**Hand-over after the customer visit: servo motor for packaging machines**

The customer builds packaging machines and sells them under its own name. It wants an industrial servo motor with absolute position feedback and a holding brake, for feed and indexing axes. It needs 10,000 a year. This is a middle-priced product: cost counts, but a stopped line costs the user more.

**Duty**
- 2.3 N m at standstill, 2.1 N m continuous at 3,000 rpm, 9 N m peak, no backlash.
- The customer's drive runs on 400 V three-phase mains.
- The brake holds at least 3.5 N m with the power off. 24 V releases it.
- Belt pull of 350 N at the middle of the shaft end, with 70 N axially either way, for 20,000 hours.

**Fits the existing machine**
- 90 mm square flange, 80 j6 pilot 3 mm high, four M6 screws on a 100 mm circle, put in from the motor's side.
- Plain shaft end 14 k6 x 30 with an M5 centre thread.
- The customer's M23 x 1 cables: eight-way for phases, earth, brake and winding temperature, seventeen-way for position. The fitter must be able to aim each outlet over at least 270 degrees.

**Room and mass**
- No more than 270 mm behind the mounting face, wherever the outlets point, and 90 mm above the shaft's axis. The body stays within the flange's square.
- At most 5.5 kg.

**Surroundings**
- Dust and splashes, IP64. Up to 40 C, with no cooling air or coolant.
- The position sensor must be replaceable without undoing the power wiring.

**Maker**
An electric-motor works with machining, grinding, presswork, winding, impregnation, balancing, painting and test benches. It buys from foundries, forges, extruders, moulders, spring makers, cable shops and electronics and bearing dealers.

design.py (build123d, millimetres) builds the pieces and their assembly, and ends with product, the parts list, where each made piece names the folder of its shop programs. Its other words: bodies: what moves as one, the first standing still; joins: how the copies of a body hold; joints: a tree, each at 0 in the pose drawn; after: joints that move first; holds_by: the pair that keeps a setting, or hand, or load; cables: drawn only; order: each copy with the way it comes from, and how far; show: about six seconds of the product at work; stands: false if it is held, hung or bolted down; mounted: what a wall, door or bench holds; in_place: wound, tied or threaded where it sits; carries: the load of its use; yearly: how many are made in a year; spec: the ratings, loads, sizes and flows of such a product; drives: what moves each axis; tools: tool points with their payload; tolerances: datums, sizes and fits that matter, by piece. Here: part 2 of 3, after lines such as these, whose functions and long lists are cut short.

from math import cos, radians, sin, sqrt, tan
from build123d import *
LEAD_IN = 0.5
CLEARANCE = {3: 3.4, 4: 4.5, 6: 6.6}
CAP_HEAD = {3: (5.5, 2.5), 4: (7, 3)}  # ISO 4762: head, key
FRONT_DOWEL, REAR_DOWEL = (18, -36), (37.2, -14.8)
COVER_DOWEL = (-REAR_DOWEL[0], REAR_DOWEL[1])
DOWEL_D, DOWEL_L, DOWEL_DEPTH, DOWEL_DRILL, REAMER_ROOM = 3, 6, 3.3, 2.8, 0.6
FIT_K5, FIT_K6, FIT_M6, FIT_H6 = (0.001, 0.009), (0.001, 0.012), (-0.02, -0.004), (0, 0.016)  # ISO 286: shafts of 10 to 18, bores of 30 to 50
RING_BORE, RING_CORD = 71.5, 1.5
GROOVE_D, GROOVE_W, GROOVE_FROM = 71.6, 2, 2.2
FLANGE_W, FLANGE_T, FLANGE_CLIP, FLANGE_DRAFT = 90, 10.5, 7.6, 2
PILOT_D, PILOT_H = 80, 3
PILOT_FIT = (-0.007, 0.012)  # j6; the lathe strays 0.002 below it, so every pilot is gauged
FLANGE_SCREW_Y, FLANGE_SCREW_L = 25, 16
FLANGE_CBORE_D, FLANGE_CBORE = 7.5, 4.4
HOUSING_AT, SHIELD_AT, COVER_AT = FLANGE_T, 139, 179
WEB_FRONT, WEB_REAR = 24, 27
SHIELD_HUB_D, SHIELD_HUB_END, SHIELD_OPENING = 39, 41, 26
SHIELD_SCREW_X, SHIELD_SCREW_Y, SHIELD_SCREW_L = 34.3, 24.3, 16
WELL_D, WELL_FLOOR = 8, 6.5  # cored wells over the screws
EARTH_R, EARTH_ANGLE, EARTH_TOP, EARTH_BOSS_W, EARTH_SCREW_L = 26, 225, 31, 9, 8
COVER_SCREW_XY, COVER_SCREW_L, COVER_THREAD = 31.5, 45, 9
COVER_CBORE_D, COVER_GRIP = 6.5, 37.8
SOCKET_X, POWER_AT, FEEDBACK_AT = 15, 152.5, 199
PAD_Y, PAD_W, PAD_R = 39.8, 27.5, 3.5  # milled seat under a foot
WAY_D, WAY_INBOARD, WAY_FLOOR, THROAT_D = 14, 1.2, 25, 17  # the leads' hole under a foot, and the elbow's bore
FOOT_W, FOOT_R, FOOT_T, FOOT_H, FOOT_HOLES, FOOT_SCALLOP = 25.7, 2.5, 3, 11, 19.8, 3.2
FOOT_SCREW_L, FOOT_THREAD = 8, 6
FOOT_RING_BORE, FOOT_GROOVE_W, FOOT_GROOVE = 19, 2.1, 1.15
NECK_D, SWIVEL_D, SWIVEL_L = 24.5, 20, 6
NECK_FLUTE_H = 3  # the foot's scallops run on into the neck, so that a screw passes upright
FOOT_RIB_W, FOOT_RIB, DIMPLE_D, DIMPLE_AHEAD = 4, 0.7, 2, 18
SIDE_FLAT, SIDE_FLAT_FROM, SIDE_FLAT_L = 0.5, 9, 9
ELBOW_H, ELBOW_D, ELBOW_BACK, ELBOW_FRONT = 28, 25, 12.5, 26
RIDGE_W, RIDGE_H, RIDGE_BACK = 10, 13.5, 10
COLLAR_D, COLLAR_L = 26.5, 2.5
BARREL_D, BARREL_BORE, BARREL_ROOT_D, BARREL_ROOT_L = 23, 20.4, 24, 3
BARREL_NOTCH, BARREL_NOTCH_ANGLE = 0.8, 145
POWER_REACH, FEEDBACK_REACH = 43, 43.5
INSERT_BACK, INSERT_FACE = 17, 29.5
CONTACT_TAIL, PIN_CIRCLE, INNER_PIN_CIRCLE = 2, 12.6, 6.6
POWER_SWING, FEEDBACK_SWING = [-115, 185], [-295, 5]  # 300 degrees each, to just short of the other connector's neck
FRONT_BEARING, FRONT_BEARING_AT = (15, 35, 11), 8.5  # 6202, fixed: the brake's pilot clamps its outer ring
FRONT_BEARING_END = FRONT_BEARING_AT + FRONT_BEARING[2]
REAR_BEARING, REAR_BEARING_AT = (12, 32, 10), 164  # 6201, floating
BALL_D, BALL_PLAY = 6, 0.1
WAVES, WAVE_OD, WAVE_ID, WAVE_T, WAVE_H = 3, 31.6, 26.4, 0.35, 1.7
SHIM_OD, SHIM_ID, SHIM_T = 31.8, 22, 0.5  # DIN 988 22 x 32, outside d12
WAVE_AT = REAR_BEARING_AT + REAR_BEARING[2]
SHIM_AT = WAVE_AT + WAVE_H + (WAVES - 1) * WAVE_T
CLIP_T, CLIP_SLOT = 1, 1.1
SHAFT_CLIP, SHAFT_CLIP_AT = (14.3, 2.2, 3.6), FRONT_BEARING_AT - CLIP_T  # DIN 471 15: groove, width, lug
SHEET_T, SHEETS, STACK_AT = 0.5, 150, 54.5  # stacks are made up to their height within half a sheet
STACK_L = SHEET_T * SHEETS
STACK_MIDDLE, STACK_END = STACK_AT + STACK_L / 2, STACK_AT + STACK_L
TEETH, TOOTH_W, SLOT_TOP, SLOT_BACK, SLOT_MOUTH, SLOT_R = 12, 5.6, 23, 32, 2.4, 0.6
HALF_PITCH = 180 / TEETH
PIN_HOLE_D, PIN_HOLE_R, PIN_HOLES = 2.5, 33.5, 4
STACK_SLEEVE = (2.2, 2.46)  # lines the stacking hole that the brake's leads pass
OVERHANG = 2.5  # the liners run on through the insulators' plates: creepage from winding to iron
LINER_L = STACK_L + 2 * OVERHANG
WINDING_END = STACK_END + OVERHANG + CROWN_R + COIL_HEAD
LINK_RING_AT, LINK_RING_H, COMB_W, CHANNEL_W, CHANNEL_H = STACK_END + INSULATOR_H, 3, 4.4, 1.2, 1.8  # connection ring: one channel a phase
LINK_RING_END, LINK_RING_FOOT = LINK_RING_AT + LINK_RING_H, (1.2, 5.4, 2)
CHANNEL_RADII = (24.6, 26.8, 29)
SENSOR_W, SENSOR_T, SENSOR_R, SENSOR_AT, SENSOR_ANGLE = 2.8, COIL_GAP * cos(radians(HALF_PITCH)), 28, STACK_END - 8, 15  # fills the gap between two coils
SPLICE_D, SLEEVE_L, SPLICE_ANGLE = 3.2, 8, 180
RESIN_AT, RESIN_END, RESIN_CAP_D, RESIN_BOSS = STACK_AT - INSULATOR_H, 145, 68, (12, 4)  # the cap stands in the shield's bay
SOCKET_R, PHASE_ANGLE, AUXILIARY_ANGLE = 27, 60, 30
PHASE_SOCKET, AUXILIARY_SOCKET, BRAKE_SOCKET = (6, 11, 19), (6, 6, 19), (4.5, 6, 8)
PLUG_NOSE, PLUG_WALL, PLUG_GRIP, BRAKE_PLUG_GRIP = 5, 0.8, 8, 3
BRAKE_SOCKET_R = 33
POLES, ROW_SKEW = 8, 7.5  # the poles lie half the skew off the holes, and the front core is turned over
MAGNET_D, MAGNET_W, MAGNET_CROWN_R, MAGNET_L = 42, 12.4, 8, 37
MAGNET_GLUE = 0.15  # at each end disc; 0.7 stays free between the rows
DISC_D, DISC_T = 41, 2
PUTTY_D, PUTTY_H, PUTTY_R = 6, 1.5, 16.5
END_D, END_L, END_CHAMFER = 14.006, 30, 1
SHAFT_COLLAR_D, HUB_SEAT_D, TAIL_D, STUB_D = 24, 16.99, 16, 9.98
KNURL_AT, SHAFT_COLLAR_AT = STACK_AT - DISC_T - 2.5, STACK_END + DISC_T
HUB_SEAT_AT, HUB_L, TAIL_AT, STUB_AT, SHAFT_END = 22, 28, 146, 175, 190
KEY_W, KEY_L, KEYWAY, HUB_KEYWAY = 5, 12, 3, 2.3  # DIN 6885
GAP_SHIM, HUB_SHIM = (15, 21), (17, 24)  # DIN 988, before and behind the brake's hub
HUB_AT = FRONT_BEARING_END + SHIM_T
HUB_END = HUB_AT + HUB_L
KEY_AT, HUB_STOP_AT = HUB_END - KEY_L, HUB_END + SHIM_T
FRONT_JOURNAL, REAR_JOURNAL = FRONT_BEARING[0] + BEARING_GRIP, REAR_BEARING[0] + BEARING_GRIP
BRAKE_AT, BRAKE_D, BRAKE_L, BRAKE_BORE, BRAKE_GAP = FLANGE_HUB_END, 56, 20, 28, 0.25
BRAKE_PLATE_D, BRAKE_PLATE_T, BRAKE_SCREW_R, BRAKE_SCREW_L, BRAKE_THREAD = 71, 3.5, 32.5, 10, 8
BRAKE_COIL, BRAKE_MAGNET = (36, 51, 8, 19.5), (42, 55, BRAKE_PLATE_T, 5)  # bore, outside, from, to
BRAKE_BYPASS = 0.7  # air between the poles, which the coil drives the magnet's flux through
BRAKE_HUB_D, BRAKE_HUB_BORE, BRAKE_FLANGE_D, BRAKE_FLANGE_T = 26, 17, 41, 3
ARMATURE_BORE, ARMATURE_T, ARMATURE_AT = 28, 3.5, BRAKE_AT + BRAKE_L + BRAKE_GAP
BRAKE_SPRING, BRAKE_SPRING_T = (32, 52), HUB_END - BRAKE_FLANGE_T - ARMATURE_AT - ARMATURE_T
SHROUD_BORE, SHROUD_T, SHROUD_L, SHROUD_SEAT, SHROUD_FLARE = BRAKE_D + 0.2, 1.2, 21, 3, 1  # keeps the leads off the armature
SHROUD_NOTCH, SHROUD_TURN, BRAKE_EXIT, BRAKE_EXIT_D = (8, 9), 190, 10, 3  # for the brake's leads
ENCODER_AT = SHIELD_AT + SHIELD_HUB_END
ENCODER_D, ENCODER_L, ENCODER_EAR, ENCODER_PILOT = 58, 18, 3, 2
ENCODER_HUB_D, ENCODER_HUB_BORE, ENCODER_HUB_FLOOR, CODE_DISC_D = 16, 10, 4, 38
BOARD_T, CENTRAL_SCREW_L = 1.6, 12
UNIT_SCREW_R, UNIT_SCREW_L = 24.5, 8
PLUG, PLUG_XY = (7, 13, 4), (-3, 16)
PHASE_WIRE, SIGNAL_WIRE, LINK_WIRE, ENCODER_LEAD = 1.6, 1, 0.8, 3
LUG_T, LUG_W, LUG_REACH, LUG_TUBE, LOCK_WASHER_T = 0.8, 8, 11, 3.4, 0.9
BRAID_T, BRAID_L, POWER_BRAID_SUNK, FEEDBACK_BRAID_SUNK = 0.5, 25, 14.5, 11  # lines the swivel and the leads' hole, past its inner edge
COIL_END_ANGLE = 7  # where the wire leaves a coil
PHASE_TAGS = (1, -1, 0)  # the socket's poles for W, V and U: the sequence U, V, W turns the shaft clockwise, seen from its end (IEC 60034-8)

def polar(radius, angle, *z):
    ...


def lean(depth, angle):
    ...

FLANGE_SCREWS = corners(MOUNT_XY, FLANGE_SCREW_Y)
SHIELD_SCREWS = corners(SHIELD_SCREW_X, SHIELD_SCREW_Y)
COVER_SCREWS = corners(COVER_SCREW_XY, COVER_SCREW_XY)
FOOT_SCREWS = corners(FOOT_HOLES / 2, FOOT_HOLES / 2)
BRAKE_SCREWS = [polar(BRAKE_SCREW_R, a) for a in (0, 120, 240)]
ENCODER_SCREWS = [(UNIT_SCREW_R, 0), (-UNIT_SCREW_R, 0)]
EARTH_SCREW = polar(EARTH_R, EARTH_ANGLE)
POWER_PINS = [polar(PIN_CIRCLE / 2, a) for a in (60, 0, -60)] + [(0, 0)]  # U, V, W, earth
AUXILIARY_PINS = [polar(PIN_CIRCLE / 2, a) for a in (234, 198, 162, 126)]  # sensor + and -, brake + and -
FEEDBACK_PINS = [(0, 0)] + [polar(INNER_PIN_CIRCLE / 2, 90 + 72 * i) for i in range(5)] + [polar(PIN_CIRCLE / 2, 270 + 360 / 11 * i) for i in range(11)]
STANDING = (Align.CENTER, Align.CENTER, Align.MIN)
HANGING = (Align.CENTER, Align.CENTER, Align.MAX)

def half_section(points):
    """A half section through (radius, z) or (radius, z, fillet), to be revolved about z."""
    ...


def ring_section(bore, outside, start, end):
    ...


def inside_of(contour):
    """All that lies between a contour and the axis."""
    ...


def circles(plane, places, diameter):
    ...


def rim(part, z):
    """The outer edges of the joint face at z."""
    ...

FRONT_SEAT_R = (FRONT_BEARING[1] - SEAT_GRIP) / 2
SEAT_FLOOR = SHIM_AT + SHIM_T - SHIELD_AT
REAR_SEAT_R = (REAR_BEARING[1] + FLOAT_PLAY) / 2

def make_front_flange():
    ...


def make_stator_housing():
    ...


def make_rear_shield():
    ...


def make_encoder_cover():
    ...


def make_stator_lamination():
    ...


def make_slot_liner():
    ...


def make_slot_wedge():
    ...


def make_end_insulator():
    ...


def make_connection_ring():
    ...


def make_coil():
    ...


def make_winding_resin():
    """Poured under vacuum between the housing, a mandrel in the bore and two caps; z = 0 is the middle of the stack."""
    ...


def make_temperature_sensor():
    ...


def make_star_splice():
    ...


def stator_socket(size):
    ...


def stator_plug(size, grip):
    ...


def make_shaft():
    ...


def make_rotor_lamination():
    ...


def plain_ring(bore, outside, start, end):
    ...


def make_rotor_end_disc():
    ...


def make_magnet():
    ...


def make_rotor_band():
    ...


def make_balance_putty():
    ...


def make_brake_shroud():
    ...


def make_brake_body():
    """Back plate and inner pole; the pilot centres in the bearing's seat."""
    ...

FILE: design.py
def make_brake_outer_pole():
    """The magnet is its only bridge to the body: 660 N on the closed armature, 100 N across 0.3, none at 430 ampere-turns."""
    lip, wall, back, shelf = BRAKE_COIL[0] / 2 + BRAKE_BYPASS, BRAKE_COIL[1] / 2, BRAKE_MAGNET[3], BRAKE_COIL[2]
    with BuildPart() as pole:
        revolve(half_section([(lip, back), (BRAKE_D / 2, back), (BRAKE_D / 2, BRAKE_L), (wall, BRAKE_L), (wall, shelf), (lip, shelf)]))
        extrude(circles(Plane((0, 0, BRAKE_EXIT), z_dir=polar(1, SHROUD_TURN, 0)), [(0, 0)], BRAKE_EXIT_D), amount=BRAKE_D, mode=Mode.SUBTRACT)
    return pole.part


def make_brake_coil():
    return plain_ring(*BRAKE_COIL)


def make_brake_magnet():
    return plain_ring(*BRAKE_MAGNET)


def make_brake_hub():
    bore = BRAKE_HUB_BORE / 2
    with BuildPart() as hub:
        revolve(half_section([(bore, 0), (GAP_SHIM[1] / 2, 0), (BRAKE_HUB_D / 2, 1), (BRAKE_HUB_D / 2, HUB_L - BRAKE_FLANGE_T, LEAD_IN),
                              (BRAKE_FLANGE_D / 2, HUB_L - BRAKE_FLANGE_T), (BRAKE_FLANGE_D / 2, HUB_L), (bore + LEAD_IN, HUB_L), (bore, HUB_L - LEAD_IN)]))
        Box(KEY_W, bore + HUB_KEYWAY, HUB_L, align=(Align.CENTER, Align.MIN, Align.MIN), mode=Mode.SUBTRACT)
    return hub.part


def make_brake_spring():
    return plain_ring(*BRAKE_SPRING, 0, BRAKE_SPRING_T)


def make_brake_armature():
    return plain_ring(ARMATURE_BORE, BRAKE_D, 0, ARMATURE_T)


def encoder_outline(z):
    """The encoder's disc with a bay over each of its screws."""
    with BuildSketch(Plane.XY.offset(z)) as outline:
        Circle(ENCODER_D / 2)
        with PolarLocations(ENCODER_D / 2, 2):
            SlotCenterToCenter(ENCODER_D - 2 * UNIT_SCREW_R, 7, mode=Mode.SUBTRACT)
    return outline.sketch


def make_encoder_carrier():
    with BuildPart() as carrier:
        Cylinder(SHIELD_OPENING / 2 - 0.015, ENCODER_PILOT, align=HANGING)
        chamfer(carrier.edges().sort_by(Axis.Z)[0], 0.3)
        Cylinder(ENCODER_D / 2, ENCODER_EAR, align=STANDING)
        extrude(encoder_outline(ENCODER_EAR), amount=ENCODER_L - ENCODER_EAR)
        revolve(ring_section(0, CODE_DISC_D + 1.5, ENCODER_EAR, ENCODER_L), mode=Mode.SUBTRACT)
        Cylinder(ENCODER_HUB_D / 2 + 0.5, ENCODER_L, mode=Mode.SUBTRACT)
        extrude(circles(Plane.XY, ENCODER_SCREWS, CLEARANCE[3]), amount=ENCODER_EAR, mode=Mode.SUBTRACT)
    return carrier.part


def make_encoder_rotor():
    floor = SHAFT_END - ENCODER_AT
    with BuildPart() as rotor:
        revolve(ring_section(0, ENCODER_HUB_D, 0, ENCODER_L - 2))
        revolve(ring_section(0, CODE_DISC_D, ENCODER_L - 2.5, ENCODER_L - 1))
        with Locations((0, 0, ENCODER_L - 1)):
            with PolarLocations(CODE_DISC_D / 2 - 3, 32):
                Box(4, 1.5, 0.2)  # the 32 lines
        revolve(inside_of([(ENCODER_HUB_BORE / 2 + LEAD_IN, 0), (ENCODER_HUB_BORE / 2, LEAD_IN), (ENCODER_HUB_BORE / 2, floor), (CLEARANCE[4] / 2, floor),
                           (CLEARANCE[4] / 2, floor + ENCODER_HUB_FLOOR), (4, floor + ENCODER_HUB_FLOOR), (4, ENCODER_L)]), mode=Mode.SUBTRACT)
    return rotor.part


def make_encoder_board():
    long, wide, high = PLUG
    with BuildPart() as board:
        extrude(encoder_outline(0), amount=BOARD_T)
        Cylinder(5, 4 * BOARD_T, mode=Mode.SUBTRACT)  # the way to the central screw
        for place, size in (((0, -13), (9, 9, 1.2)), ((-13, -2), (5, 6, 1.3)), ((11, 4), (4, 5, 1.3)), ((-11, -16), (3, 4, 1))):
            with Locations((*place, BOARD_T)):  # scanning chip, line driver, memory, regulator
                Box(*size, align=STANDING)
        with Locations((*PLUG_XY, BOARD_T)):  # 12-pin socket
            Box(long, wide + 2, high + 1.6, align=(Align.MIN, Align.CENTER, Align.MIN))
        with Locations((*PLUG_XY, BOARD_T + 0.8)):
            add(make_encoder_plug(), mode=Mode.SUBTRACT)
    return board.part


def make_encoder_plug():
    long, wide, high = PLUG
    with BuildPart() as plug:
        Box(long + 2, wide, high, align=STANDING)
        with Locations((0, 0, high)):
            Box(long + 2, 2, 0.8, align=STANDING)  # key
    return plug.part


# ---------------------------------------------------------------- Connectors, bought: z up from the foot, the mouth toward -y

def mouth_plane(ahead):
    return Plane((0, -ahead, ELBOW_H), x_dir=(1, 0, 0), z_dir=(0, -1, 0))


def screw_scallops(z):
    with BuildSketch(Plane.XY.offset(z)) as scallops:
        with GridLocations(FOOT_HOLES + 2 * FOOT_SCALLOP, FOOT_HOLES + 2 * FOOT_SCALLOP, 2, 2):
            RectangleRounded(4 * FOOT_SCALLOP, 4 * FOOT_SCALLOP, FOOT_SCALLOP)
    return scallops.sketch


def make_connector_foot():
    with BuildPart() as foot:
        with BuildSketch():
            RectangleRounded(FOOT_W, FOOT_W, FOOT_R)
        extrude(amount=FOOT_H)
        chamfer(rim(foot.part, FOOT_H), LEAD_IN)
        extrude(screw_scallops(FOOT_T), amount=FOOT_H, mode=Mode.SUBTRACT)
        with BuildSketch(Plane.XY.offset(FOOT_T)):  # front and back are sunk beside a rib
            with GridLocations(FOOT_W / 2 + FOOT_RIB_W, FOOT_W, 2, 2):
                Rectangle(FOOT_W / 2, 2 * FOOT_RIB)
        extrude(amount=FOOT_H, mode=Mode.SUBTRACT)
        extrude(circles(Plane.XY, FOOT_SCREWS, 3.2), amount=FOOT_T, mode=Mode.SUBTRACT)
        Cylinder(THROAT_D / 2, 2 * FOOT_H, mode=Mode.SUBTRACT)
        revolve(ring_section(0, SWIVEL_D, FOOT_H - SWIVEL_L, FOOT_H), mode=Mode.SUBTRACT)
        middle = FOOT_RING_BORE + RING_CORD
        revolve(ring_section(middle - FOOT_GROOVE_W, middle + FOOT_GROOVE_W, 0, FOOT_GROOVE), mode=Mode.SUBTRACT)
    return foot.part


def make_connector_elbow():
    with BuildPart() as elbow:
        with BuildSketch(mouth_plane(-ELBOW_BACK)):
            Circle(ELBOW_D / 2)
            x, z = polar(ELBOW_D / 2, 35)
            Polygon((x, z), (RIDGE_W / 2, RIDGE_H), (-RIDGE_W / 2, RIDGE_H), (-x, z), align=None)
        extrude(amount=ELBOW_BACK + ELBOW_FRONT - COLLAR_L)
        with BuildSketch() as plan:  # rounded back
            with Locations((0, ELBOW_BACK)):
                Rectangle(ELBOW_D + 1, 2 * ELBOW_FRONT, align=(Align.CENTER, Align.MAX))
            fillet(plan.vertices().group_by(Axis.Y)[-1], 9)
        extrude(amount=2 * ELBOW_H, mode=Mode.INTERSECT)
        with Locations((0, RIDGE_BACK, ELBOW_H + RIDGE_H)):  # boss of the screw that shuts its back
            Cylinder(RIDGE_W / 2 - 0.2, RIDGE_H + 9, align=HANGING)
        revolve(inside_of([(SWIVEL_D / 2 - 0.03, FOOT_H - SWIVEL_L + 0.2), (SWIVEL_D / 2 - 0.03, FOOT_H), (NECK_D / 2, FOOT_H), (NECK_D / 2, ELBOW_H)]))
        with BuildSketch(mouth_plane(8)):  # cheeks under the barrel
            RectangleRounded(NECK_D - 0.6, ELBOW_D / 2 - 1, 4, align=(Align.CENTER, Align.MAX))
        extrude(amount=ELBOW_FRONT - COLLAR_L - 8)
        extrude(circles(mouth_plane(ELBOW_FRONT), [(0, 0)], COLLAR_D), amount=-COLLAR_L)
        chamfer(elbow.faces().sort_by(Axis.Y)[0].edges(), LEAD_IN)
        Cylinder(THROAT_D / 2, ELBOW_H + 6, align=STANDING, mode=Mode.SUBTRACT)
        extrude(circles(mouth_plane(0), [(0, 0)], BARREL_BORE), amount=ELBOW_FRONT, mode=Mode.SUBTRACT)
        with BuildSketch(Plane.XY.offset(ELBOW_H + RIDGE_H)):  # that screw's head
            with Locations((0, RIDGE_BACK)):
                Circle(3)
                Circle(2.6, mode=Mode.SUBTRACT)
                RegularPolygon(1.3, 6)
        extrude(amount=-1, mode=Mode.SUBTRACT)
        extrude(circles(Plane.XY.offset(ELBOW_H + RIDGE_H), [(0, -DIMPLE_AHEAD)], DIMPLE_D), amount=-LEAD_IN, mode=Mode.SUBTRACT)
        with BuildSketch(mouth_plane(SIDE_FLAT_FROM)):
            with GridLocations(ELBOW_D, 0, 2, 1):
                Rectangle(2 * SIDE_FLAT, ELBOW_D)
        extrude(amount=SIDE_FLAT_L, mode=Mode.SUBTRACT)
        extrude(screw_scallops(FOOT_H), amount=NECK_FLUTE_H, mode=Mode.SUBTRACT)
    return elbow.part


def barrel(nose):
    """The bright shell, along z from the elbow's collar: a shoulder, a run-out, the M23 x 1 thread and its nose."""
    r, root, bore, end = BARREL_D / 2, BARREL_ROOT_D / 2, BARREL_BORE / 2, nose[-1][1]
    with BuildPart() as shell:
        revolve(half_section([(bore, 0), (root, 0), (root, BARREL_ROOT_L - 1), (r - 0.6, BARREL_ROOT_L - 0.6), (r - 0.6, BARREL_ROOT_L), (r, BARREL_ROOT_L + 0.6),
                              *nose, (bore + 0.2, end), (bore, end - 0.2)]))
        with PolarLocations(root, 1, BARREL_NOTCH_ANGLE):
            Box(2 * BARREL_NOTCH, BARREL_NOTCH, BARREL_ROOT_L, align=STANDING, mode=Mode.SUBTRACT)
    return shell.part


def make_power_barrel():
    r, end = BARREL_D / 2, POWER_REACH - ELBOW_FRONT
    return barrel([(r, end - 6), (r - 0.7, end - 5.3), (r - 0.7, end - 2), (r - 0.3, end - 1.5), (r - 0.3, end - 0.3), (r - 0.6, end)])


def make_feedback_barrel():
    r, end = BARREL_D / 2, FEEDBACK_REACH - ELBOW_FRONT
    return barrel([(r, end - LEAD_IN), (r - LEAD_IN, end)])


def make_power_insert():
    with BuildPart() as insert:
        revolve(ring_section(0, BARREL_BORE, 0, POWER_REACH - INSERT_BACK - 0.3))
        revolve(ring_section(0, BARREL_BORE - 2, INSERT_FACE - INSERT_BACK, POWER_REACH), mode=Mode.SUBTRACT)
        with Locations((BARREL_BORE / 2 - 1.2, 0, 0)):
            Box(1.4, 1.6, POWER_REACH - INSERT_BACK - 2, align=STANDING)  # key
        extrude(circles(Plane.XY, POWER_PINS, 2), amount=POWER_REACH, mode=Mode.SUBTRACT)
        extrude(circles(Plane.XY, AUXILIARY_PINS, 1), amount=POWER_REACH, mode=Mode.SUBTRACT)
    return insert.part


def make_feedback_insert():
    with BuildPart() as insert:
        Cylinder(BARREL_BORE / 2, INSERT_FACE - INSERT_BACK, align=STANDING)
        extrude(circles(Plane.XY, FEEDBACK_PINS, 1), amount=FEEDBACK_REACH, mode=Mode.SUBTRACT)
    return insert.part


def make_feedback_ring():
    return plain_ring(BARREL_BORE - 2, BARREL_BORE, 0, 4)


def contact(diameter, tip):
    with BuildPart() as pin:
        revolve(inside_of([(diameter / 2 + 0.3, -CONTACT_TAIL), (diameter / 2 + 0.3, 0), (diameter / 2, 0), (diameter / 2, tip - INSERT_BACK, 0.4 * diameter)]))
    return pin.part


def make_power_pin():
    return contact(2, POWER_REACH - 2)


def make_signal_pin():
    return contact(1, FEEDBACK_REACH - 6)


# ---------------------------------------------------------------- Standard parts

def cap_screw(d, length):
    head, key = CAP_HEAD[d]
    with BuildPart() as screw:
        revolve(inside_of([(0.38 * d, -length), (d / 2, 0.12 * d - length), (d / 2, 0), (head / 2, 0), (head / 2, 0.9 * d), (head / 2 - 0.1 * d, d)]))
        with BuildSketch(Plane.XY.offset(d)):
            RegularPolygon(key / 2, 6, major_radius=False)
        extrude(amount=-0.55 * d, mode=Mode.SUBTRACT)
    return screw.part


def make_foot_screw(d=3, head=5.7, high=1.65, key=2):
    with BuildPart() as screw:  # ISO 7380: the low head slips in under the elbow's neck
        revolve(inside_of([(0.38 * d, -FOOT_SCREW_L), (d / 2, 0.12 * d - FOOT_SCREW_L), (d / 2, 0)]))
        with BuildSketch(Plane.XZ):
            with BuildLine():
                outline = Polyline((d / 2, high), (0, high), (0, 0), (head / 2, 0), (head / 2, 0.15 * high))
                RadiusArc(outline @ 0, outline @ 1, d)
            make_face()
        revolve()
        with BuildSketch(Plane.XY.offset(high)):
            RegularPolygon(key / 2, 6, major_radius=False)
        extrude(amount=-0.35 * d, mode=Mode.SUBTRACT)
    return screw.part


def make_dowel():
    with BuildPart() as dowel:
        Cylinder(DOWEL_D / 2, DOWEL_L, align=STANDING)
        chamfer(dowel.edges().filter_by(GeomType.CIRCLE), 0.3)
    return dowel.part


def make_key():
    with BuildPart() as key:
        with BuildSketch():
            SlotOverall(KEY_L, KEY_W)
        extrude(amount=KEY_W)
        chamfer(rim(key.part, 0) + rim(key.part, KEY_W), 0.3)
    return key.part


def bearing_ring(size, outer):
    """The inner ring with its raceway, or the outer ring with the seals and the row of balls."""
    bore, outside, width = size
    land, pitch = bore + 0.32 * (outside - bore), (bore + outside) / 2
    with BuildPart() as ring:
        revolve(ring_section(land + BALL_PLAY, outside, 0, width) if outer else ring_section(bore, land, 0, width))
        chamfer(ring.edges().filter_by(GeomType.CIRCLE).group_by(SortBy.RADIUS)[-1 if outer else 0], 0.3)
        with Locations((0, 0, width / 2)):
            Torus(pitch / 2, BALL_D / 2 if outer else (BALL_D + BALL_PLAY) / 2, mode=Mode.ADD if outer else Mode.SUBTRACT)
    return ring.part


def o_ring(bore):
    with BuildPart() as ring:
        Torus((bore + RING_CORD) / 2, RING_CORD / 2)
    return ring.part


def shaft_circlip(groove, width, lug, hole=1.7, lug_w=3.4, gap=3.3):
    inner, across = groove / 2, (gap + lug_w) / 2
    with BuildPart() as ring:
        with BuildSketch() as flat:
            with Locations((0, 0.2 * width)):
                Circle(inner + 0.8 * width)
            with Locations((-across, -0.6 * inner), (across, -0.6 * inner)):
                Rectangle(lug_w, inner + lug, align=(Align.CENTER, Align.MAX))
            Circle(inner + lug, mode=Mode.INTERSECT)
            Circle(inner, mode=Mode.SUBTRACT)
            Rectangle(gap, inner + 2 * lug, align=(Align.CENTER, Align.MAX), mode=Mode.SUBTRACT)
            fillet(flat.vertices(), 0.15 * width)
            down = sqrt((inner + lug - hole) ** 2 - across**2)
            with Locations((-across, -down), (across, -down)):
                Circle(hole / 2, mode=Mode.SUBTRACT)
        extrude(amount=CLIP_T)
    return ring.part


def make_wave_washer():
    wave = (WAVE_H - WAVE_T) / 2
    rims = [Edge.make_spline([polar(d / 2, a, wave + wave * cos(radians(3 * a))) for a in range(0, 360, 10)], periodic=True) for d in (WAVE_ID, WAVE_OD)]
    with BuildPart() as washer:
        extrude(Face.make_surface_from_curves(*rims), amount=WAVE_T, dir=(0, 0, 1))
    return washer.part


def make_lead_sleeve():
    return plain_ring(WAY_D - 2 * BRAID_T, WAY_D, 0, BRAID_L)


def make_earth_lug():
    with BuildPart() as lug:
        with BuildSketch():
            Circle(LUG_W / 2)
            Rectangle(LUG_REACH - 4, LUG_TUBE, align=(Align.MIN, Align.CENTER))
            Circle(4.3 / 2, mode=Mode.SUBTRACT)
        extrude(amount=LUG_T)
        extrude(circles(Plane.YZ.offset(LUG_REACH), [(0, LUG_TUBE / 2 + 0.1)], LUG_TUBE), amount=-5)
        extrude(circles(Plane.YZ.offset(LUG_REACH), [(0, LUG_TUBE / 2 + 0.1)], PHASE_WIRE), amount=-5, mode=Mode.SUBTRACT)
    return lug.part


def make_lock_washer():
    with BuildPart() as washer:
        revolve(ring_section(4.1, 7.6, 0, LOCK_WASHER_T))
        Box(4, 0.3, 2, align=(Align.MIN, Align.CENTER, Align.CENTER), mode=Mode.SUBTRACT)
    return washer.part


# ---------------------------------------------------------------- Places

AXIS_H = FLANGE_W / 2
MOTOR = Plane((0, 0, AXIS_H), x_dir=(-1, 0, 0), z_dir=(0, 1, 0))
POWER = Pos(SOCKET_X, POWER_AT, AXIS_H + PAD_Y)
FEEDBACK = Pos(-SOCKET_X, FEEDBACK_AT, AXIS_H + PAD_Y)
FLIP = Rot(180, 0, 0)
LUG_ANGLE = EARTH_ANGLE - 90


def at(z, xy=(0, 0), turn=0):
    """The place z behind the flange's face."""
    return MOTOR.location * Pos(*xy, z) * Rot(0, 0, turn)


def ahead(distance, xy=(0, 0)):
    """A place on a connector's barrel, ahead of its swivel."""
    return mouth_plane(distance).location * Pos(*xy)


def pole_angle(i):
    """Of the magnets, counted through the front row and then the rear one."""
    return 360 / POLES * i + ROW_SKEW * (i // POLES - 0.5)


INSULATOR_PLACES = [at(STACK_AT, turn=AUXILIARY_ANGLE) * FLIP, at(STACK_END, turn=AUXILIARY_ANGLE)]
LINK_RING_PLACE = at(LINK_RING_AT, turn=PHASE_ANGLE)
SENSOR_PLACE = at(SENSOR_AT, polar(SENSOR_R, SENSOR_ANGLE), SENSOR_ANGLE)
SPLICE_PLACE, PHASE_PLACE, AUXILIARY_PLACE = [at(LINK_RING_END, polar(SOCKET_R, a), a) for a in (SPLICE_ANGLE, PHASE_ANGLE, AUXILIARY_ANGLE)]
BRAKE_SOCKET_PLACE = at(RESIN_AT, polar(BRAKE_SOCKET_R, AUXILIARY_ANGLE), AUXILIARY_ANGLE) * FLIP
CORE_PLACES = [at(STACK_MIDDLE) * side * Pos(0, 0, SHEET_T * i) for side in (FLIP, Pos()) for i in range(SHEETS // 2)]  # back to back
ROWS_AT = (STACK_AT + MAGNET_GLUE, STACK_END - MAGNET_GLUE - MAGNET_L)

if __name__ == "__main__":
    stator_sheet, rotor_sheet, liner, insulator, coil = make_stator_lamination(), make_rotor_lamination(), make_slot_liner(), make_end_insulator(), make_coil()
    disc, magnet, band, putty, dowel = make_rotor_end_disc(), make_magnet(), make_rotor_band(), make_balance_putty(), make_dowel()
    foot, elbow, power_pin, signal_pin = make_connector_foot(), make_connector_elbow(), make_power_pin(), make_signal_pin()
    housing_ring, foot_ring, lead_sleeve = o_ring(RING_BORE), o_ring(FOOT_RING_BORE), make_lead_sleeve()
    flange_screw, shield_screw, cover_screw = cap_screw(4, FLANGE_SCREW_L), cap_screw(4, SHIELD_SCREW_L), cap_screw(3, COVER_SCREW_L)
    unit_screw, brake_screw, foot_screw = cap_screw(3, UNIT_SCREW_L), cap_screw(3, BRAKE_SCREW_L), make_foot_screw()
    wedge, wave_washer, lock_washer = make_slot_wedge(), make_wave_washer(), make_lock_washer()
    groove_middle = GROOVE_FROM + GROOVE_W / 2
    assembly = Compound(children=[
        at(0) * make_front_flange(),  # Front flange-1
        at(HOUSING_AT) * make_stator_housing(),  # Stator housing-1
        at(SHIELD_AT) * make_rear_shield(),  # Rear shield-1
        at(COVER_AT) * make_encoder_cover(),  # Encoder cover-1
        *[at(z) * housing_ring for z in (HOUSING_AT + groove_middle, SHIELD_AT - groove_middle, COVER_AT + groove_middle)],  # Housing O-ring
        *[at(z - DOWEL_L / 2, p) * dowel for z, p in ((HOUSING_AT, FRONT_DOWEL), (SHIELD_AT, REAR_DOWEL), (COVER_AT, COVER_DOWEL))],  # Dowel
        *[at(FLANGE_CBORE, p) * FLIP * flange_screw for p in FLANGE_SCREWS],  # Flange screw
        *[at(SHIELD_AT + WELL_FLOOR, p) * shield_screw for p in SHIELD_SCREWS],  # Shield screw
        *[at(COVER_AT + COVER_GRIP, p) * cover_screw for p in COVER_SCREWS],  # Cover screw
        *[at(STACK_AT + SHEET_T * i, turn=AUXILIARY_ANGLE) * stator_sheet for i in range(SHEETS)],  # Stator lamination
        *[at(STACK_AT - OVERHANG, turn=HALF_PITCH * (2 * i + 1)) * liner for i in range(TEETH)],  # Slot liner
        *[at(STACK_AT - OVERHANG, turn=HALF_PITCH * (2 * i + 1)) * wedge for i in range(TEETH)],  # Slot wedge
        at(STACK_AT, polar(PIN_HOLE_R, AUXILIARY_ANGLE)) * plain_ring(*STACK_SLEEVE, 0, STACK_L),  # Stack sleeve-1
        *[place * insulator for place in INSULATOR_PLACES],  # End insulator
        *[at(STACK_MIDDLE, turn=2 * HALF_PITCH * i) * coil for i in range(TEETH)],  # Stator coil
        at(STACK_MIDDLE) * make_winding_resin(),  # Winding resin-1
        LINK_RING_PLACE * make_connection_ring(),  # Connection ring-1
        SENSOR_PLACE * make_temperature_sensor(),  # Temperature sensor-1
        SPLICE_PLACE * make_star_splice(),  # Star splice-1
        PHASE_PLACE * stator_socket(PHASE_SOCKET),  # Phase socket-1
        PHASE_PLACE * stator_plug(PHASE_SOCKET, PLUG_GRIP),  # Phase plug-1
        AUXILIARY_PLACE * stator_socket(AUXILIARY_SOCKET),  # Auxiliary socket-1
        AUXILIARY_PLACE * stator_plug(AUXILIARY_SOCKET, PLUG_GRIP),  # Auxiliary plug-1
        BRAKE_SOCKET_PLACE * stator_socket(BRAKE_SOCKET),  # Brake socket-1
        BRAKE_SOCKET_PLACE * stator_plug(BRAKE_SOCKET, BRAKE_PLUG_GRIP),  # Brake plug-1
        at(0) * make_shaft(),  # Shaft-1
        *[place * rotor_sheet for place in CORE_PLACES],  # Rotor lamination
        *[at(z) * disc for z in (STACK_AT - DISC_T, STACK_END)],  # Rotor end disc
        *[at(ROWS_AT[i // POLES], turn=pole_angle(i)) * magnet for i in range(2 * POLES)],  # Rotor magnet
        *[at(z, turn=pole_angle(POLES * row)) * band for row, z in enumerate(ROWS_AT)],  # Rotor band
        *[place * putty for place in (at(STACK_AT - DISC_T, polar(PUTTY_R, 112.5)) * FLIP, at(SHAFT_COLLAR_AT, polar(PUTTY_R, 292.5)))],  # Balance putty
        at(FRONT_BEARING_AT) * bearing_ring(FRONT_BEARING, outer=True),  # Front bearing outer-1
        at(FRONT_BEARING_AT) * bearing_ring(FRONT_BEARING, outer=False),  # Front bearing inner-1
        at(REAR_BEARING_AT) * bearing_ring(REAR_BEARING, outer=True),  # Rear bearing outer-1
        at(REAR_BEARING_AT) * bearing_ring(REAR_BEARING, outer=False),  # Rear bearing inner-1
        at(SHAFT_CLIP_AT, turn=215) * shaft_circlip(*SHAFT_CLIP),  # Shaft circlip-1
        *[at(WAVE_AT + WAVE_T * i) * wave_washer for i in range(WAVES)],  # Wave washer
        at(SHIM_AT) * plain_ring(SHIM_ID, SHIM_OD, 0, SHIM_T),  # Shim-1
        at(BRAKE_AT) * make_brake_body(),  # Brake body-1
        at(BRAKE_AT) * make_brake_outer_pole(),  # Brake outer pole-1
        at(BRAKE_AT) * make_brake_coil(),  # Brake coil-1
        at(BRAKE_AT) * make_brake_magnet(),  # Brake magnet-1
        at(HUB_AT) * make_brake_hub(),  # Brake hub-1
        at(ARMATURE_AT + ARMATURE_T) * make_brake_spring(),  # Brake spring-1
        at(ARMATURE_AT) * make_brake_armature(),  # Brake armature-1
        at(KEY_AT, (0, HUB_SEAT_D / 2 - KEYWAY)) * Plane.ZX.location * make_key(),  # Key-1
        at(FRONT_BEARING_END) * plain_ring(*GAP_SHIM, 0, SHIM_T),  # Gap shim-1
        at(HUB_END) * plain_ring(*HUB_SHIM, 0, SHIM_T),  # Hub shim-1

        at(BRAKE_AT + BRAKE_PLATE_T + SHROUD_L, turn=SHROUD_TURN + 90) * FLIP * make_brake_shroud(),  # Brake shroud-1
        *[at(BRAKE_AT + BRAKE_PLATE_T, p) * brake_screw for p in BRAKE_SCREWS],  # Brake screw
        at(ENCODER_AT) * make_encoder_carrier(),  # Encoder carrier-1
        at(ENCODER_AT) * make_encoder_rotor(),  # Encoder rotor-1
        at(ENCODER_AT + ENCODER_L) * make_encoder_board(),  # Encoder board-1
        at(ENCODER_AT + ENCODER_L + BOARD_T + 0.8, PLUG_XY) * make_encoder_plug(),  # Encoder plug-1
        *[at(ENCODER_AT + ENCODER_EAR, p) * unit_screw for p in ENCODER_SCREWS],  # Encoder screw
        at(SHAFT_END + ENCODER_HUB_FLOOR) * lock_washer,  # Central washer-1
        at(SHAFT_END + ENCODER_HUB_FLOOR + LOCK_WASHER_T) * cap_screw(4, CENTRAL_SCREW_L),  # Central screw-1
        at(SHIELD_AT + EARTH_TOP, EARTH_SCREW, LUG_ANGLE) * make_earth_lug(),  # Earth lug-1
        at(SHIELD_AT + EARTH_TOP + LUG_T, EARTH_SCREW) * lock_washer,  # Earth washer-1
        at(SHIELD_AT + EARTH_TOP + LUG_T + LOCK_WASHER_T, EARTH_SCREW) * cap_screw(4, EARTH_SCREW_L),  # Earth screw-1
        POWER * foot,  # Power foot-1
        POWER * elbow,  # Power elbow-1
        POWER * ahead(ELBOW_FRONT) * make_power_barrel(),  # Power barrel-1
        POWER * ahead(INSERT_BACK) * make_power_insert(),  # Power insert-1
        *[POWER * ahead(INSERT_BACK, p) * power_pin for p in POWER_PINS],  # Power pin
        *[POWER * ahead(INSERT_BACK, p) * signal_pin for p in AUXILIARY_PINS],  # Auxiliary pin
        FEEDBACK * foot,  # Feedback foot-1
        FEEDBACK * elbow,  # Feedback elbow-1
        FEEDBACK * ahead(ELBOW_FRONT) * make_feedback_barrel(),  # Feedback barrel-1
        FEEDBACK * ahead(INSERT_BACK) * make_feedback_insert(),  # Feedback insert-1
        FEEDBACK * ahead(INSERT_FACE) * make_feedback_ring(),  # Feedback ring-1
        *[FEEDBACK * ahead(INSERT_BACK, p) * signal_pin for p in FEEDBACK_PINS],  # Feedback pin
        *[place * lead_sleeve for place in (POWER * Pos(-WAY_INBOARD, 0, -POWER_BRAID_SUNK), FEEDBACK * Pos(WAY_INBOARD, 0, -FEEDBACK_BRAID_SUNK))],  # Lead sleeve
        *[place * Pos(0, 0, FOOT_GROOVE / 2) * foot_ring for place in (POWER, FEEDBACK)],  # Foot O-ring
        *[place * Pos(*p, FOOT_T) * foot_screw for place in (POWER, FEEDBACK) for p in FOOT_SCREWS],  # Foot screw
    ])


# ---------------------------------------------------------------- Wiring

def lead(d, finish, path, start="frame"):
    """A wire along straight runs in the motor's coordinates, bent at 3.3 diameters; its first run and bend are on the body start."""
    points = [MOTOR.from_local_coords(p) for p in path]
    ways = [(b - a).normalized() for a, b in zip(points, points[1:])]
    through = [(points[0], ways[0])]
    for corner, before, after in zip(points[1:], ways, ways[1:]):
        setback = lean(3.3 * d, before.get_angle(after) / 2)
        through += [(corner - before * setback, before), (corner + after * setback, after)]
    through.append((points[-1], ways[-1]))
    return {"d": d, "finish": finish, "through": [[start if i < 3 else "frame", list(p), list(way)] for i, (p, way) in enumerate(through)]}


def spot(radius, angle, across, z):
    """A point that lies across from the ray at that angle."""
    return tuple(Vector(radius, across, z).rotate(Axis.Z, angle))


def arc(radius, start, end, z, step=16):
    count = max(1, round(abs(end - start) / step))
    return [polar(radius, start + (end - start) * i / count, z) for i in range(count + 1)]


def winding_wires():
    """All of these lie in the resin: the winding's own wire in sleeves, and the leads of sensor and brake."""
    wires, head = [], WINDING_END - LINK_WIRE
    channel, over = LINK_RING_END - CHANNEL_H + LINK_WIRE, LINK_RING_END + SPLICE_D / 2
    for phase, radius in enumerate(CHANNEL_RADII):
        first, tag = PHASE_ANGLE - 2 * HALF_PITCH * phase, PHASE_ANGLE + COIL_END_ANGLE * PHASE_TAGS[phase]
        start = first + COIL_END_ANGLE  # welded to its tag at the foot of the phase socket
        run = arc(radius, start, tag, channel) if phase else []
        wires.append(lead(LINK_WIRE, "copper", [polar(radius, start, head), *run, polar(radius, tag, LINK_RING_END + 2)]))
        for coil_angle in (first, first - 90, first - 180):  # from coil to coil, in the phase's channel
            a, b = coil_angle - COIL_END_ANGLE, coil_angle - 90 + COIL_END_ANGLE
            wires.append(lead(LINK_WIRE, "copper", [polar(radius, a, head), *arc(radius, a, b, channel), polar(radius, b, head)]))
        a = first + 90 - COIL_END_ANGLE  # from the last coil over the combs to the star point
        entry = [spot(SOCKET_R + 0.9 * (phase - 1), SPLICE_ANGLE, -SLEEVE_L / 2 - reach, over) for reach in (1.5, 0)]
        wires.append(lead(LINK_WIRE, "copper", [polar(radius, a, head), *arc(radius, a, SPLICE_ANGLE - 22, over), *entry]))
    lane, wall = PIN_HOLE_R - 0.2, SOCKET_R + AUXILIARY_SOCKET[0] / 2
    for side, colour in ((-0.55, "red"), (0.55, "blue")):
        rise = [polar(r + side, SENSOR_ANGLE, z) for r, z in ((SENSOR_R, STACK_END), (SENSOR_R, STACK_END + 2 - side / 2), (SLOT_BACK, WINDING_END - side / 2), (SLOT_BACK, over))]
        wires.append(lead(SIGNAL_WIRE, "white plastic", [*rise, spot(SOCKET_R + 2 + side, AUXILIARY_ANGLE, -AUXILIARY_SOCKET[1] / 2, over)]))
        way = ((lane, RESIN_AT), (lane, over), (wall - 0.2, over))  # the brake's supply, through a stacking hole
        wires.append(lead(SIGNAL_WIRE, f"{colour} plastic", [spot(r, AUXILIARY_ANGLE, side, z) for r, z in way]))
    return wires


def brake_leads():
    """Over the shroud to the plug: slack enough to plug in while the flange stands 50 off."""
    wires, plug = [], RESIN_AT - BRAKE_SOCKET[2] - BRAKE_PLUG_GRIP
    for side, colour in ((-0.55, "red"), (0.55, "blue")):
        z, r = BRAKE_AT + BRAKE_EXIT + side, BRAKE_SOCKET_R + side
        path = [polar(BRAKE_COIL[1] / 2, SHROUD_TURN, z), *arc(r, SHROUD_TURN, AUXILIARY_ANGLE, z), polar(r, AUXILIARY_ANGLE, plug)]
        wires.append(lead(SIGNAL_WIRE, f"{colour} plastic", path))
    return wires


def from_power_pin(pin, x, behind, y, z):
    """From a contact's tail through the elbow, down the sleeve to the height y, and back through the web's lead window to z."""
    height, drop = PAD_Y + ELBOW_H + pin[1], POWER_AT + behind
    return [(-SOCKET_X - pin[0], height, POWER_AT - INSERT_BACK + CONTACT_TAIL), (x, height, drop), (x, y, drop), (x, y, z)]


def wiring():
    cables, plugs = winding_wires() + brake_leads(), LINK_RING_END + PHASE_SOCKET[2] + PLUG_GRIP
    # A bead of silicone holds the leads in the web's window; all that lies before it takes the swivel's twist.
    # Behind the web, where nothing turns, each lead arches over to its plug: contact, colour, place in the sleeve, height, arch, pole
    for pin, colour, x, behind, y, arch, across in ((POWER_PINS[0], "blue", -16.6, 2.5, 22.6, 7.3, 0), (POWER_PINS[1], "brown", -18.8, -1, 21.6, 9.1, -3.3),
                                                    (POWER_PINS[2], "black", -14.4, -4, 23, 5.5, 3.3)):
        path = from_power_pin(pin, x, behind, y, plugs + arch) + [polar(SOCKET_R + 3, 92, plugs + arch)]
        cables.append(lead(PHASE_WIRE, f"{colour} plastic", path + [spot(SOCKET_R, PHASE_ANGLE, across, plugs + z) for z in (arch, 0)], "power connector"))
    for pin, colour, x, behind, y, arch, out, across in ((AUXILIARY_PINS[0], "white", -11.2, -4, 21, 4.7, -1.2, -1.2), (AUXILIARY_PINS[1], "white", -9.6, -2, 21.4, 3.5, -1.2, 1.2),
                                                         (AUXILIARY_PINS[2], "red", -9.4, 1, 23.2, 3.5, 1.2, 1.2), (AUXILIARY_PINS[3], "blue", -11.2, 3, 22.8, 4.7, 1.2, -1.2)):
        path = from_power_pin(pin, x, behind, y, plugs + arch) + arc(SOCKET_R - 3.3 + out / 2, 100, AUXILIARY_ANGLE + 18, plugs + arch)
        cables.append(lead(SIGNAL_WIRE, f"{colour} plastic", path + [spot(SOCKET_R + out, AUXILIARY_ANGLE, across, plugs + z) for z in (arch, 0)], "power connector"))
    z = SHIELD_AT + EARTH_TOP + LUG_TUBE / 2 + 0.1  # earth, outside the encoder's boss
    lug = [tuple(Vector(*EARTH_SCREW, z) + Vector(polar(reach, LUG_ANGLE))) for reach in (LUG_REACH + 6, LUG_REACH)]
    path = from_power_pin(POWER_PINS[3], -16.8, -3, 19.4, z)
    cables.append(lead(PHASE_WIRE, "green-yellow plastic", path + [polar(SOCKET_R + 5, 167, z), *lug], "power connector"))
    x, y = PLUG_XY  # encoder, with a slack loop behind its board
    z, top, loop = ENCODER_AT + ENCODER_L + BOARD_T + 3, PAD_Y + ELBOW_H, 22
    path = [(SOCKET_X, top, FEEDBACK_AT - INSERT_BACK + CONTACT_TAIL), (SOCKET_X, top, z - 1), (SOCKET_X, -loop, z + 2), (-loop, -loop, z + 2), (-loop, y, z), (x - PLUG[0] / 2 - 1, y, z)]
    cables.append(lead(ENCODER_LEAD, "grey plastic", path, "feedback connector"))
    return cables


# ---------------------------------------------------------------- Product

def copies(name, count):
    return [f"{name}-{i + 1}" for i in range(count)]


def one_each(*names):
    return [f"{name}-1" for name in names]


def put(names, way, travel):
    return {"put": [names] if isinstance(names, str) else names, "from": way, "travel": travel}


def connector_steps(n, unit):
    """The screws slide in upright through the neck's flutes. Turned 45 degrees either way, the elbow bares two of them for a straight 2 mm driver."""
    screws = [{"put": [f"Foot screw-{4 * (n - 1) + i + 1}"], "path": [[0, 0, FOOT_SCREW_L + LEAD_IN], [x, 0, 0]]} for i, (x, y) in enumerate(FOOT_SCREWS)]
    return [put(f"Lead sleeve-{n}", ABOVE, 20), put(f"Foot O-ring-{n}", ABOVE, 20), put(unit, ABOVE, 20), *screws]


def made(folder, material, finish):
    return {"folder": folder, "material": material, "finish": finish}


def bought(name, material, finish, grams, **more):
    return {"bought": name, "material": material, "finish": finish, "grams": grams, **more}


def fit(diameter, limits, z):
    """A seat round a piece's axis at z: the limits on its nominal size, counted from the diameter as drawn."""
    return {"at": [0, 0, z], "d": diameter, "size": [round(round(diameter) + limit - diameter, 3) for limit in limits]}


FRONT, REAR, ABOVE = [0, -1, 0], [0, 1, 0], [0, 0, 1]
BLACK = "#2b282d paint"
BRAKE = "permanent-magnet holding brake 4 N m, 24 V 12 W, magnet body 56 x 20 with flange 71"
ARMATURE = "brake armature 56 with flat spring and inward hub, bore 17 H7 with keyway"
ENCODER = "inductive absolute encoder 58 mm, 32 lines, serial link, 5 V 0.5 W, blind hollow shaft 10"
POWER_SOCKET = "M23 angled swivel power connector, 8 pins, 630 V 30 A, IP67"
FEEDBACK_SOCKET = "M23 angled swivel signal connector, 17 pins, 50 V 3 A, IP67"
LOCK_WASHER = "spring lock washer M4, DIN 127 B, 4.1 x 7.6 x 0.9"
STATOR_SHEETS, ROTOR_SHEETS = copies("Stator lamination", SHEETS), copies("Rotor lamination", SHEETS)
COILS, LINERS, MAGNETS = copies("Stator coil", TEETH), copies("Slot liner", TEETH), copies("Rotor magnet", 2 * POLES)
CORES = ROTOR_SHEETS[:SHEETS // 2], ROTOR_SHEETS[SHEETS // 2:]
WEDGES, SOCKETS = copies("Slot wedge", TEETH), one_each("Phase socket", "Auxiliary socket", "Brake socket")
BRAKE_ROTOR = one_each("Brake hub", "Brake spring", "Brake armature")
POWER_HEAD = one_each("Power elbow", "Power barrel", "Power insert") + copies("Power pin", 4) + copies("Auxiliary pin", 4)
FEEDBACK_HEAD = one_each("Feedback elbow", "Feedback barrel", "Feedback insert", "Feedback ring") + copies("Feedback pin", len(FEEDBACK_PINS))

product = {
    "name": "Permanent-magnet servo motor, 90 mm flange, 2.3 N m, 3000 rpm",
    "yearly": 10000,
    "pieces": {
        "Front flange": made("front_flange", "aluminium A380", "aluminium"),
        "Stator housing": made("stator_housing", "aluminium 6063-T6", BLACK),
        "Rear shield": made("rear_shield", "aluminium A380", BLACK),
        "Encoder cover": made("encoder_cover", "aluminium A380", BLACK),
        "Shaft": made("shaft", "steel C45", "bright steel"),
        "Stator lamination": made("stator_lamination", "electrical steel M400-50A", "steel"),
        "Rotor lamination": made("rotor_lamination", "electrical steel M400-50A", "steel"),
        "Rotor end disc": made("rotor_end_disc", "aluminium 5052-H32", "aluminium"),
        "Slot liner": made("slot_liner", "PET", "white plastic"),
        "Slot wedge": made("slot_wedge", "PET", "white plastic"),
        "End insulator": made("end_insulator", "PPS-GF40", "#d9c98f plastic"),
        "Connection ring": made("connection_ring", "PPS-GF40", "#d9c98f plastic"),
        "Brake shroud": made("brake_shroud", "PPS-GF40", "#d9c98f plastic"),
        "Stator coil": bought("enamelled copper wire 0.45 mm, class H, 13.8 m, wound as a motor coil of 74 turns", "copper", "copper", 20),  # only the wire is bought
        "Winding resin": bought("epoxy potting resin, class F", "epoxy resin", "#b9822b plastic", 84),
        "Temperature sensor": bought("silicon temperature sensor KTY84-130, sleeved", "glass", "white plastic", 0.1),
        "Star splice": bought("crimp splice terminal for enamelled wire, sleeved", "copper", "yellow plastic", 0.5),
        "Phase socket": bought("keyed 3-pole connector socket with weld tags, for potting, 600 V 8 A, 155 C", "PPS-GF40", "black plastic", 2),
        "Phase plug": bought("keyed 3-pole connector plug with latch and crimp contacts, 600 V 8 A, 155 C", "PPS-GF40", "white plastic", 1.3),
        "Auxiliary socket": bought("keyed 4-pole connector socket with weld tags, for potting, 250 V 3 A, 155 C", "PPS-GF40", "black plastic", 1.2),
        "Auxiliary plug": bought("keyed 4-pole connector plug with latch and crimp contacts, 250 V 3 A, 155 C", "PPS-GF40", "white plastic", 0.7),
        "Brake socket": bought("keyed 2-pole connector socket with weld tags, for potting, 250 V 3 A, 155 C", "PPS-GF40", "black plastic", 0.3),
        "Brake plug": bought("keyed 2-pole connector plug with latch and crimp contacts, 250 V 3 A, 155 C", "PPS-GF40", "white plastic", 0.3),
        "Rotor magnet": bought("neodymium arc magnet N38UH 37 x 12.4 x 3, nickel-plated", "neodymium", "nickel", 8.5),
        "Rotor band": bought("glass-fibre banding tape 0.2 mm, epoxy-impregnated", "glass fibre", "#c9c48a plastic", 1.8),
        "Balance putty": bought("epoxy balancing putty", "epoxy resin", "#6d8577 plastic", 0.1),
        "Front bearing outer": {"bought": "BEARING 6202", "finish": "blackened steel"},  # both are 2RS C3; balls and seals are one with the outer ring
        "Front bearing inner": {"bought": "BEARING 6202"},
        "Rear bearing outer": {"bought": "BEARING 6201"},
        "Rear bearing inner": {"bought": "BEARING 6201"},
        "Shaft circlip": bought("shaft circlip DIN 471 15 x 1, groove 14.3 x 1.1", "spring steel", "blackened spring steel", 0.7, flexible=True),
        "Wave washer": bought("wave spring washer for bearing 6201, 31.6 x 26.4 x 0.35, 45 N", "spring steel", "bright steel", 0.65, flexible=True),
        "Shim": bought("shim ring 22 x 32 x 0.5, steel, DIN 988", "spring steel", "steel", 1.6),
        "Gap shim": bought("shim ring 15 x 21 x 0.5, steel, DIN 988", "spring steel", "steel", 0.7),  # a pack, chosen for a brake gap of 0.2 to 0.3
        "Hub shim": bought("shim ring 17 x 24 x 0.5, steel, DIN 988", "spring steel", "steel", 0.9),  # a pack, chosen to leave no play at the circlip
        "Key": bought("parallel key DIN6885 A 5 x 5 x 12, steel C45", "steel C45", "bright steel", 2.1),
        "Brake body": bought(BRAKE, "mild steel S235", "zinc steel", 146),
        "Brake outer pole": bought(BRAKE, "mild steel S235", "zinc steel", 72),
        "Brake coil": bought(BRAKE, "copper, potted", "copper", 60),
        "Brake magnet": bought(BRAKE, "neodymium", "nickel", 11),
        "Brake hub": bought(ARMATURE, "steel C45", "blackened steel", 82),
        "Brake spring": bought(ARMATURE, "spring steel", "bright steel", 2.5),
        "Brake armature": bought(ARMATURE, "mild steel S235", "steel", 51),
        "Encoder carrier": bought(ENCODER, "aluminium", "black paint", 70),
        "Encoder rotor": bought(ENCODER, "steel", "steel", 22),
        "Encoder board": bought(ENCODER, "FR4", "green plastic", 12),
        "Encoder plug": bought("keyed 12-pin board plug with crimp contacts", "PA6", "white plastic", 1),
        "Lead sleeve": bought("silicone-coated glass braid sleeving 13 x 0.5, cut to length", "silicone", "#e8e2d0 plastic", 0.5),
        "Stack sleeve": bought("PTFE insulating sleeving 2.2 x 0.13, cut to length", "PTFE", "white plastic", 0.2),
        "Earth lug": bought("bare ring terminal 1 mm2, M4, DIN 46234", "copper, tinned", "tin", 0.7),
        "Earth washer": bought(LOCK_WASHER, "zinc steel", "zinc steel", 0.2),
        "Central washer": bought(LOCK_WASHER, "zinc steel", "zinc steel", 0.2),
        "Power foot": bought(POWER_SOCKET, "zinc", BLACK, 16),
        "Power elbow": bought(POWER_SOCKET, "zinc", BLACK, 55),
        "Power barrel": bought(POWER_SOCKET, "brass", "nickel", 13),
        "Power insert": bought(POWER_SOCKET, "PA6-GF30 V0", "#5e161c plastic", 7),
        "Power pin": bought(POWER_SOCKET, "brass", "gold", 0.7),
        "Auxiliary pin": bought(POWER_SOCKET, "brass", "gold", 0.2),
        "Feedback foot": bought(FEEDBACK_SOCKET, "zinc", BLACK, 16),
        "Feedback elbow": bought(FEEDBACK_SOCKET, "zinc", BLACK, 55),
        "Feedback barrel": bought(FEEDBACK_SOCKET, "brass", "nickel", 13),
        "Feedback insert": bought(FEEDBACK_SOCKET, "PBT-GF30 V0", "#f1ecdc plastic", 6),
        "Feedback ring": bought(FEEDBACK_SOCKET, "rubber FKM", "#4f9a62 plastic", 0.5),
        "Feedback pin": bought(FEEDBACK_SOCKET, "brass", "gold", 0.2),
        "Housing O-ring": {"bought": f"ORING {RING_BORE}x{RING_CORD}", "material": "rubber NBR"},  # fitted with silicone grease: the cover then draws off with about 40 N
        "Foot O-ring": {"bought": f"ORING {FOOT_RING_BORE}x{RING_CORD}", "material": "rubber FKM"},
        "Dowel": {"bought": f"ISO2338 {DOWEL_D}x{DOWEL_L}"},
        # All screws but the earth screw are set with thread-locking compound, which is not listed
        "Flange screw": {"bought": f"ISO4762 M4x{FLANGE_SCREW_L}", "finish": "zinc steel"},
        "Shield screw": {"bought": f"ISO4762 M4x{SHIELD_SCREW_L}"},
        "Cover screw": {"bought": f"ISO4762 M3x{COVER_SCREW_L}"},
        "Brake screw": {"bought": f"ISO4762 M3x{BRAKE_SCREW_L}"},
        "Encoder screw": {"bought": f"ISO4762 M3x{UNIT_SCREW_L}"},
        "Central screw": {"bought": f"ISO4762 M4x{CENTRAL_SCREW_L}"},
        "Earth screw": {"bought": f"ISO4762 M4x{EARTH_SCREW_L}", "finish": "zinc steel"},
        "Foot screw": {"bought": f"ISO7380 M3x{FOOT_SCREW_L}", "finish": "blackened steel"},
    },
    "tolerances": {
        "Shaft": {"features": [fit(END_D, FIT_K6, -END_L / 2), fit(FRONT_JOURNAL, FIT_K5, FRONT_BEARING_AT + FRONT_BEARING[2] / 2),
                               fit(REAR_JOURNAL, FIT_K5, REAR_BEARING_AT + REAR_BEARING[2] / 2)]},
        "Front flange": {"features": [fit(PILOT_D, PILOT_FIT, -PILOT_H / 2), fit(2 * FRONT_SEAT_R, FIT_M6, FRONT_BEARING_AT + FRONT_BEARING[2] / 2)]},
        "Rear shield": {"features": [fit(2 * REAR_SEAT_R, FIT_H6, (WEB_FRONT + SEAT_FLOOR) / 2)]},
    },
    "bodies": {
        "frame": ["Front flange-1"],
        "rotor": one_each("Shaft", "Front bearing inner", "Rear bearing inner", "Shaft circlip", "Gap shim", "Hub shim", "Key", "Encoder rotor", "Central washer", "Central screw")
        + BRAKE_ROTOR + ROTOR_SHEETS + MAGNETS + copies("Rotor end disc", 2) + copies("Rotor band", 2) + copies("Balance putty", 2),
        "power connector": POWER_HEAD,
        "feedback connector": FEEDBACK_HEAD,
    },
    "joins": [
        *[[a, b, "weld"] for a, b in zip(STATOR_SHEETS, STATOR_SHEETS[1:])],  # laser seams along the four grooves
        # The housing is shrunk on over a heat-proof retaining compound, which carries the torque when the fit is hot
        *[[sheet, "Stator housing-1", "press"] for sheet in STATOR_SHEETS[3:]],  # the first sheets lie in its undercut
        ["End insulator-1", STATOR_SHEETS[0], "press"], ["End insulator-2", STATOR_SHEETS[-1], "press"],  # pegs through five sheets; then the coils tie them down
        *[[name, "Winding resin-1", "glue"] for name in COILS + LINERS + WEDGES + SOCKETS + copies("End insulator", 2)
          + one_each("Connection ring", "Temperature sensor", "Star splice", "Stator housing")],
        *[[a, b, "press"] for core in CORES for a, b in zip(core, core[1:])],  # interlocked in the die
        *[[name, "Shaft-1", "press"] for name in ROTOR_SHEETS + copies("Rotor end disc", 2) + one_each("Front bearing inner", "Rear bearing inner")],
        *[[name, CORES[i // POLES][SHEETS // 4], "magnet"] for i, name in enumerate(MAGNETS)],  # each is glued to all 75 sheets of its core
        *[[name, f"Rotor end disc-{i // POLES + 1}", "glue"] for i, name in enumerate(MAGNETS)],  # that bed of epoxy runs up the end disc
        *[[name, f"Rotor band-{i // POLES + 1}", "glue"] for i, name in enumerate(MAGNETS)],
        *[[f"Balance putty-{i}", f"Rotor end disc-{i}", "glue"] for i in (1, 2)],
        ["Front bearing outer-1", "Front flange-1", "press"],
        ["Dowel-1", "Stator housing-1", "press"], ["Dowel-2", "Stator housing-1", "press"], ["Dowel-3", "Rear shield-1", "press"],  # m6 in H7: tapped in, then shut in
        ["Encoder plug-1", "Encoder board-1", "press"],  # each plug is held by its own latch
        *[[f"{name} plug-1", f"{name} socket-1", "press"] for name in ("Phase", "Auxiliary", "Brake")],
        ["Lead sleeve-1", "Rear shield-1", "glue"], ["Lead sleeve-2", "Encoder cover-1", "glue"],  # with silicone, on the outside only: the leads slide and twist freely in them
        ["Brake shroud-1", "Brake outer pole-1", "glue"],
    ],
    "joints": [
        {"name": "shaft", "type": "hinge", "on": "frame", "moves": "rotor", "at": [0, 0, AXIS_H], "axis": REAR},
        {"name": "power swivel", "type": "hinge", "on": "frame", "moves": "power connector", "at": list(POWER.position), "axis": ABOVE,
         "range": POWER_SWING, "after": {"feedback swivel": -180}, "holds_by": ["Power foot-1", "Power elbow-1"]},  # the other need only make way below -55
        {"name": "feedback swivel", "type": "hinge", "on": "frame", "moves": "feedback connector", "at": list(FEEDBACK.position), "axis": ABOVE,
         "range": FEEDBACK_SWING, "holds_by": ["Feedback foot-1", "Feedback elbow-1"]},
    ],
    # 296 turns a phase on 0.57 mWb a tooth give 1.43 N m/A, 5.9 ohms and 260 V at 3000 rpm: 2.1 N m at 1.47 A, 2.3 at 1.6 A, 9 within 6.8 A.
    "drives": [{"joint": "shaft", "by": [STATOR_SHEETS[0], MAGNETS[0]], "rated": 2.1, "peak": 9, "speed": 18000, "brake": True}],
    "tools": [{"on": "Shaft-1", "at": [0, -END_L / 2, AXIS_H], "payload_kg": 0}],
    # Rails, all from the external servo drive, which also holds the stop circuit (it slows the shaft, drops the brake, then cuts the torque):
    #   400 V three-phase (560 V link), 1.6 A stall, 6.8 A peak: power pins U, V, W -> 0.75 mm2 leads -> phase plug and socket -> four coils in series each -> star splice
    #   protective earth: middle power pin -> 0.75 mm2 lead -> lug on a bare spot face of the rear shield, with a screw of its own -> bare joint faces and screws to all other metal
    #   24 V DC, 0.5 A, brake output: two auxiliary pins -> 0.25 mm2 leads -> auxiliary plug and socket -> through the stator -> brake socket and plug -> brake coil; without current it holds
    #   2 mA sensor input: two auxiliary pins -> 0.25 mm2 leads -> auxiliary plug and socket -> KTY84 between two coils; the drive's I2t limit guards against short peaks
    #   5 V DC, 0.1 A, with clock, data, sine and cosine pairs: feedback pins -> sleeved 12-core lead -> keyed plug on the encoder's board
    "cables": wiring(),
    "order": [
        {"group": "stator", "steps": [
            {"put": STATOR_SHEETS[:1]}, *[put(sheet, REAR, 5) for sheet in STATOR_SHEETS[1:]],
            put(LINERS, REAR, LINER_L + 5), put("Stack sleeve-1", REAR, LINER_L), put("End insulator-1", FRONT, 10), put("End insulator-2", REAR, 10),
            {"put": COILS, "in_place": "wound"}, put(WEDGES, REAR, LINER_L + 10), put("Temperature sensor-1", REAR, 20),
            put("Connection ring-1", REAR, 10), put(one_each("Star splice", "Phase socket", "Auxiliary socket"), REAR, 10), put("Brake socket-1", FRONT, 10)]},
        # Each core leaves the die as one interlocked pack
        *[{"group": name, "steps": [{"put": core[:1]}, *[put(sheet, way, 5) for sheet in core[1:]]]}
          for name, core, way in (("front core", CORES[0], FRONT), ("rear core", CORES[1], REAR))],
        {"group": "flange", "steps": [
            {"put": ["Front flange-1"]}, put(one_each("Front bearing outer", "Front bearing inner"), REAR, 25), put("Housing O-ring-1", REAR, 20),
            put(one_each("Brake body", "Brake outer pole", "Brake coil", "Brake magnet"), REAR, 10), put(copies("Brake screw", 3), REAR, 35)]},
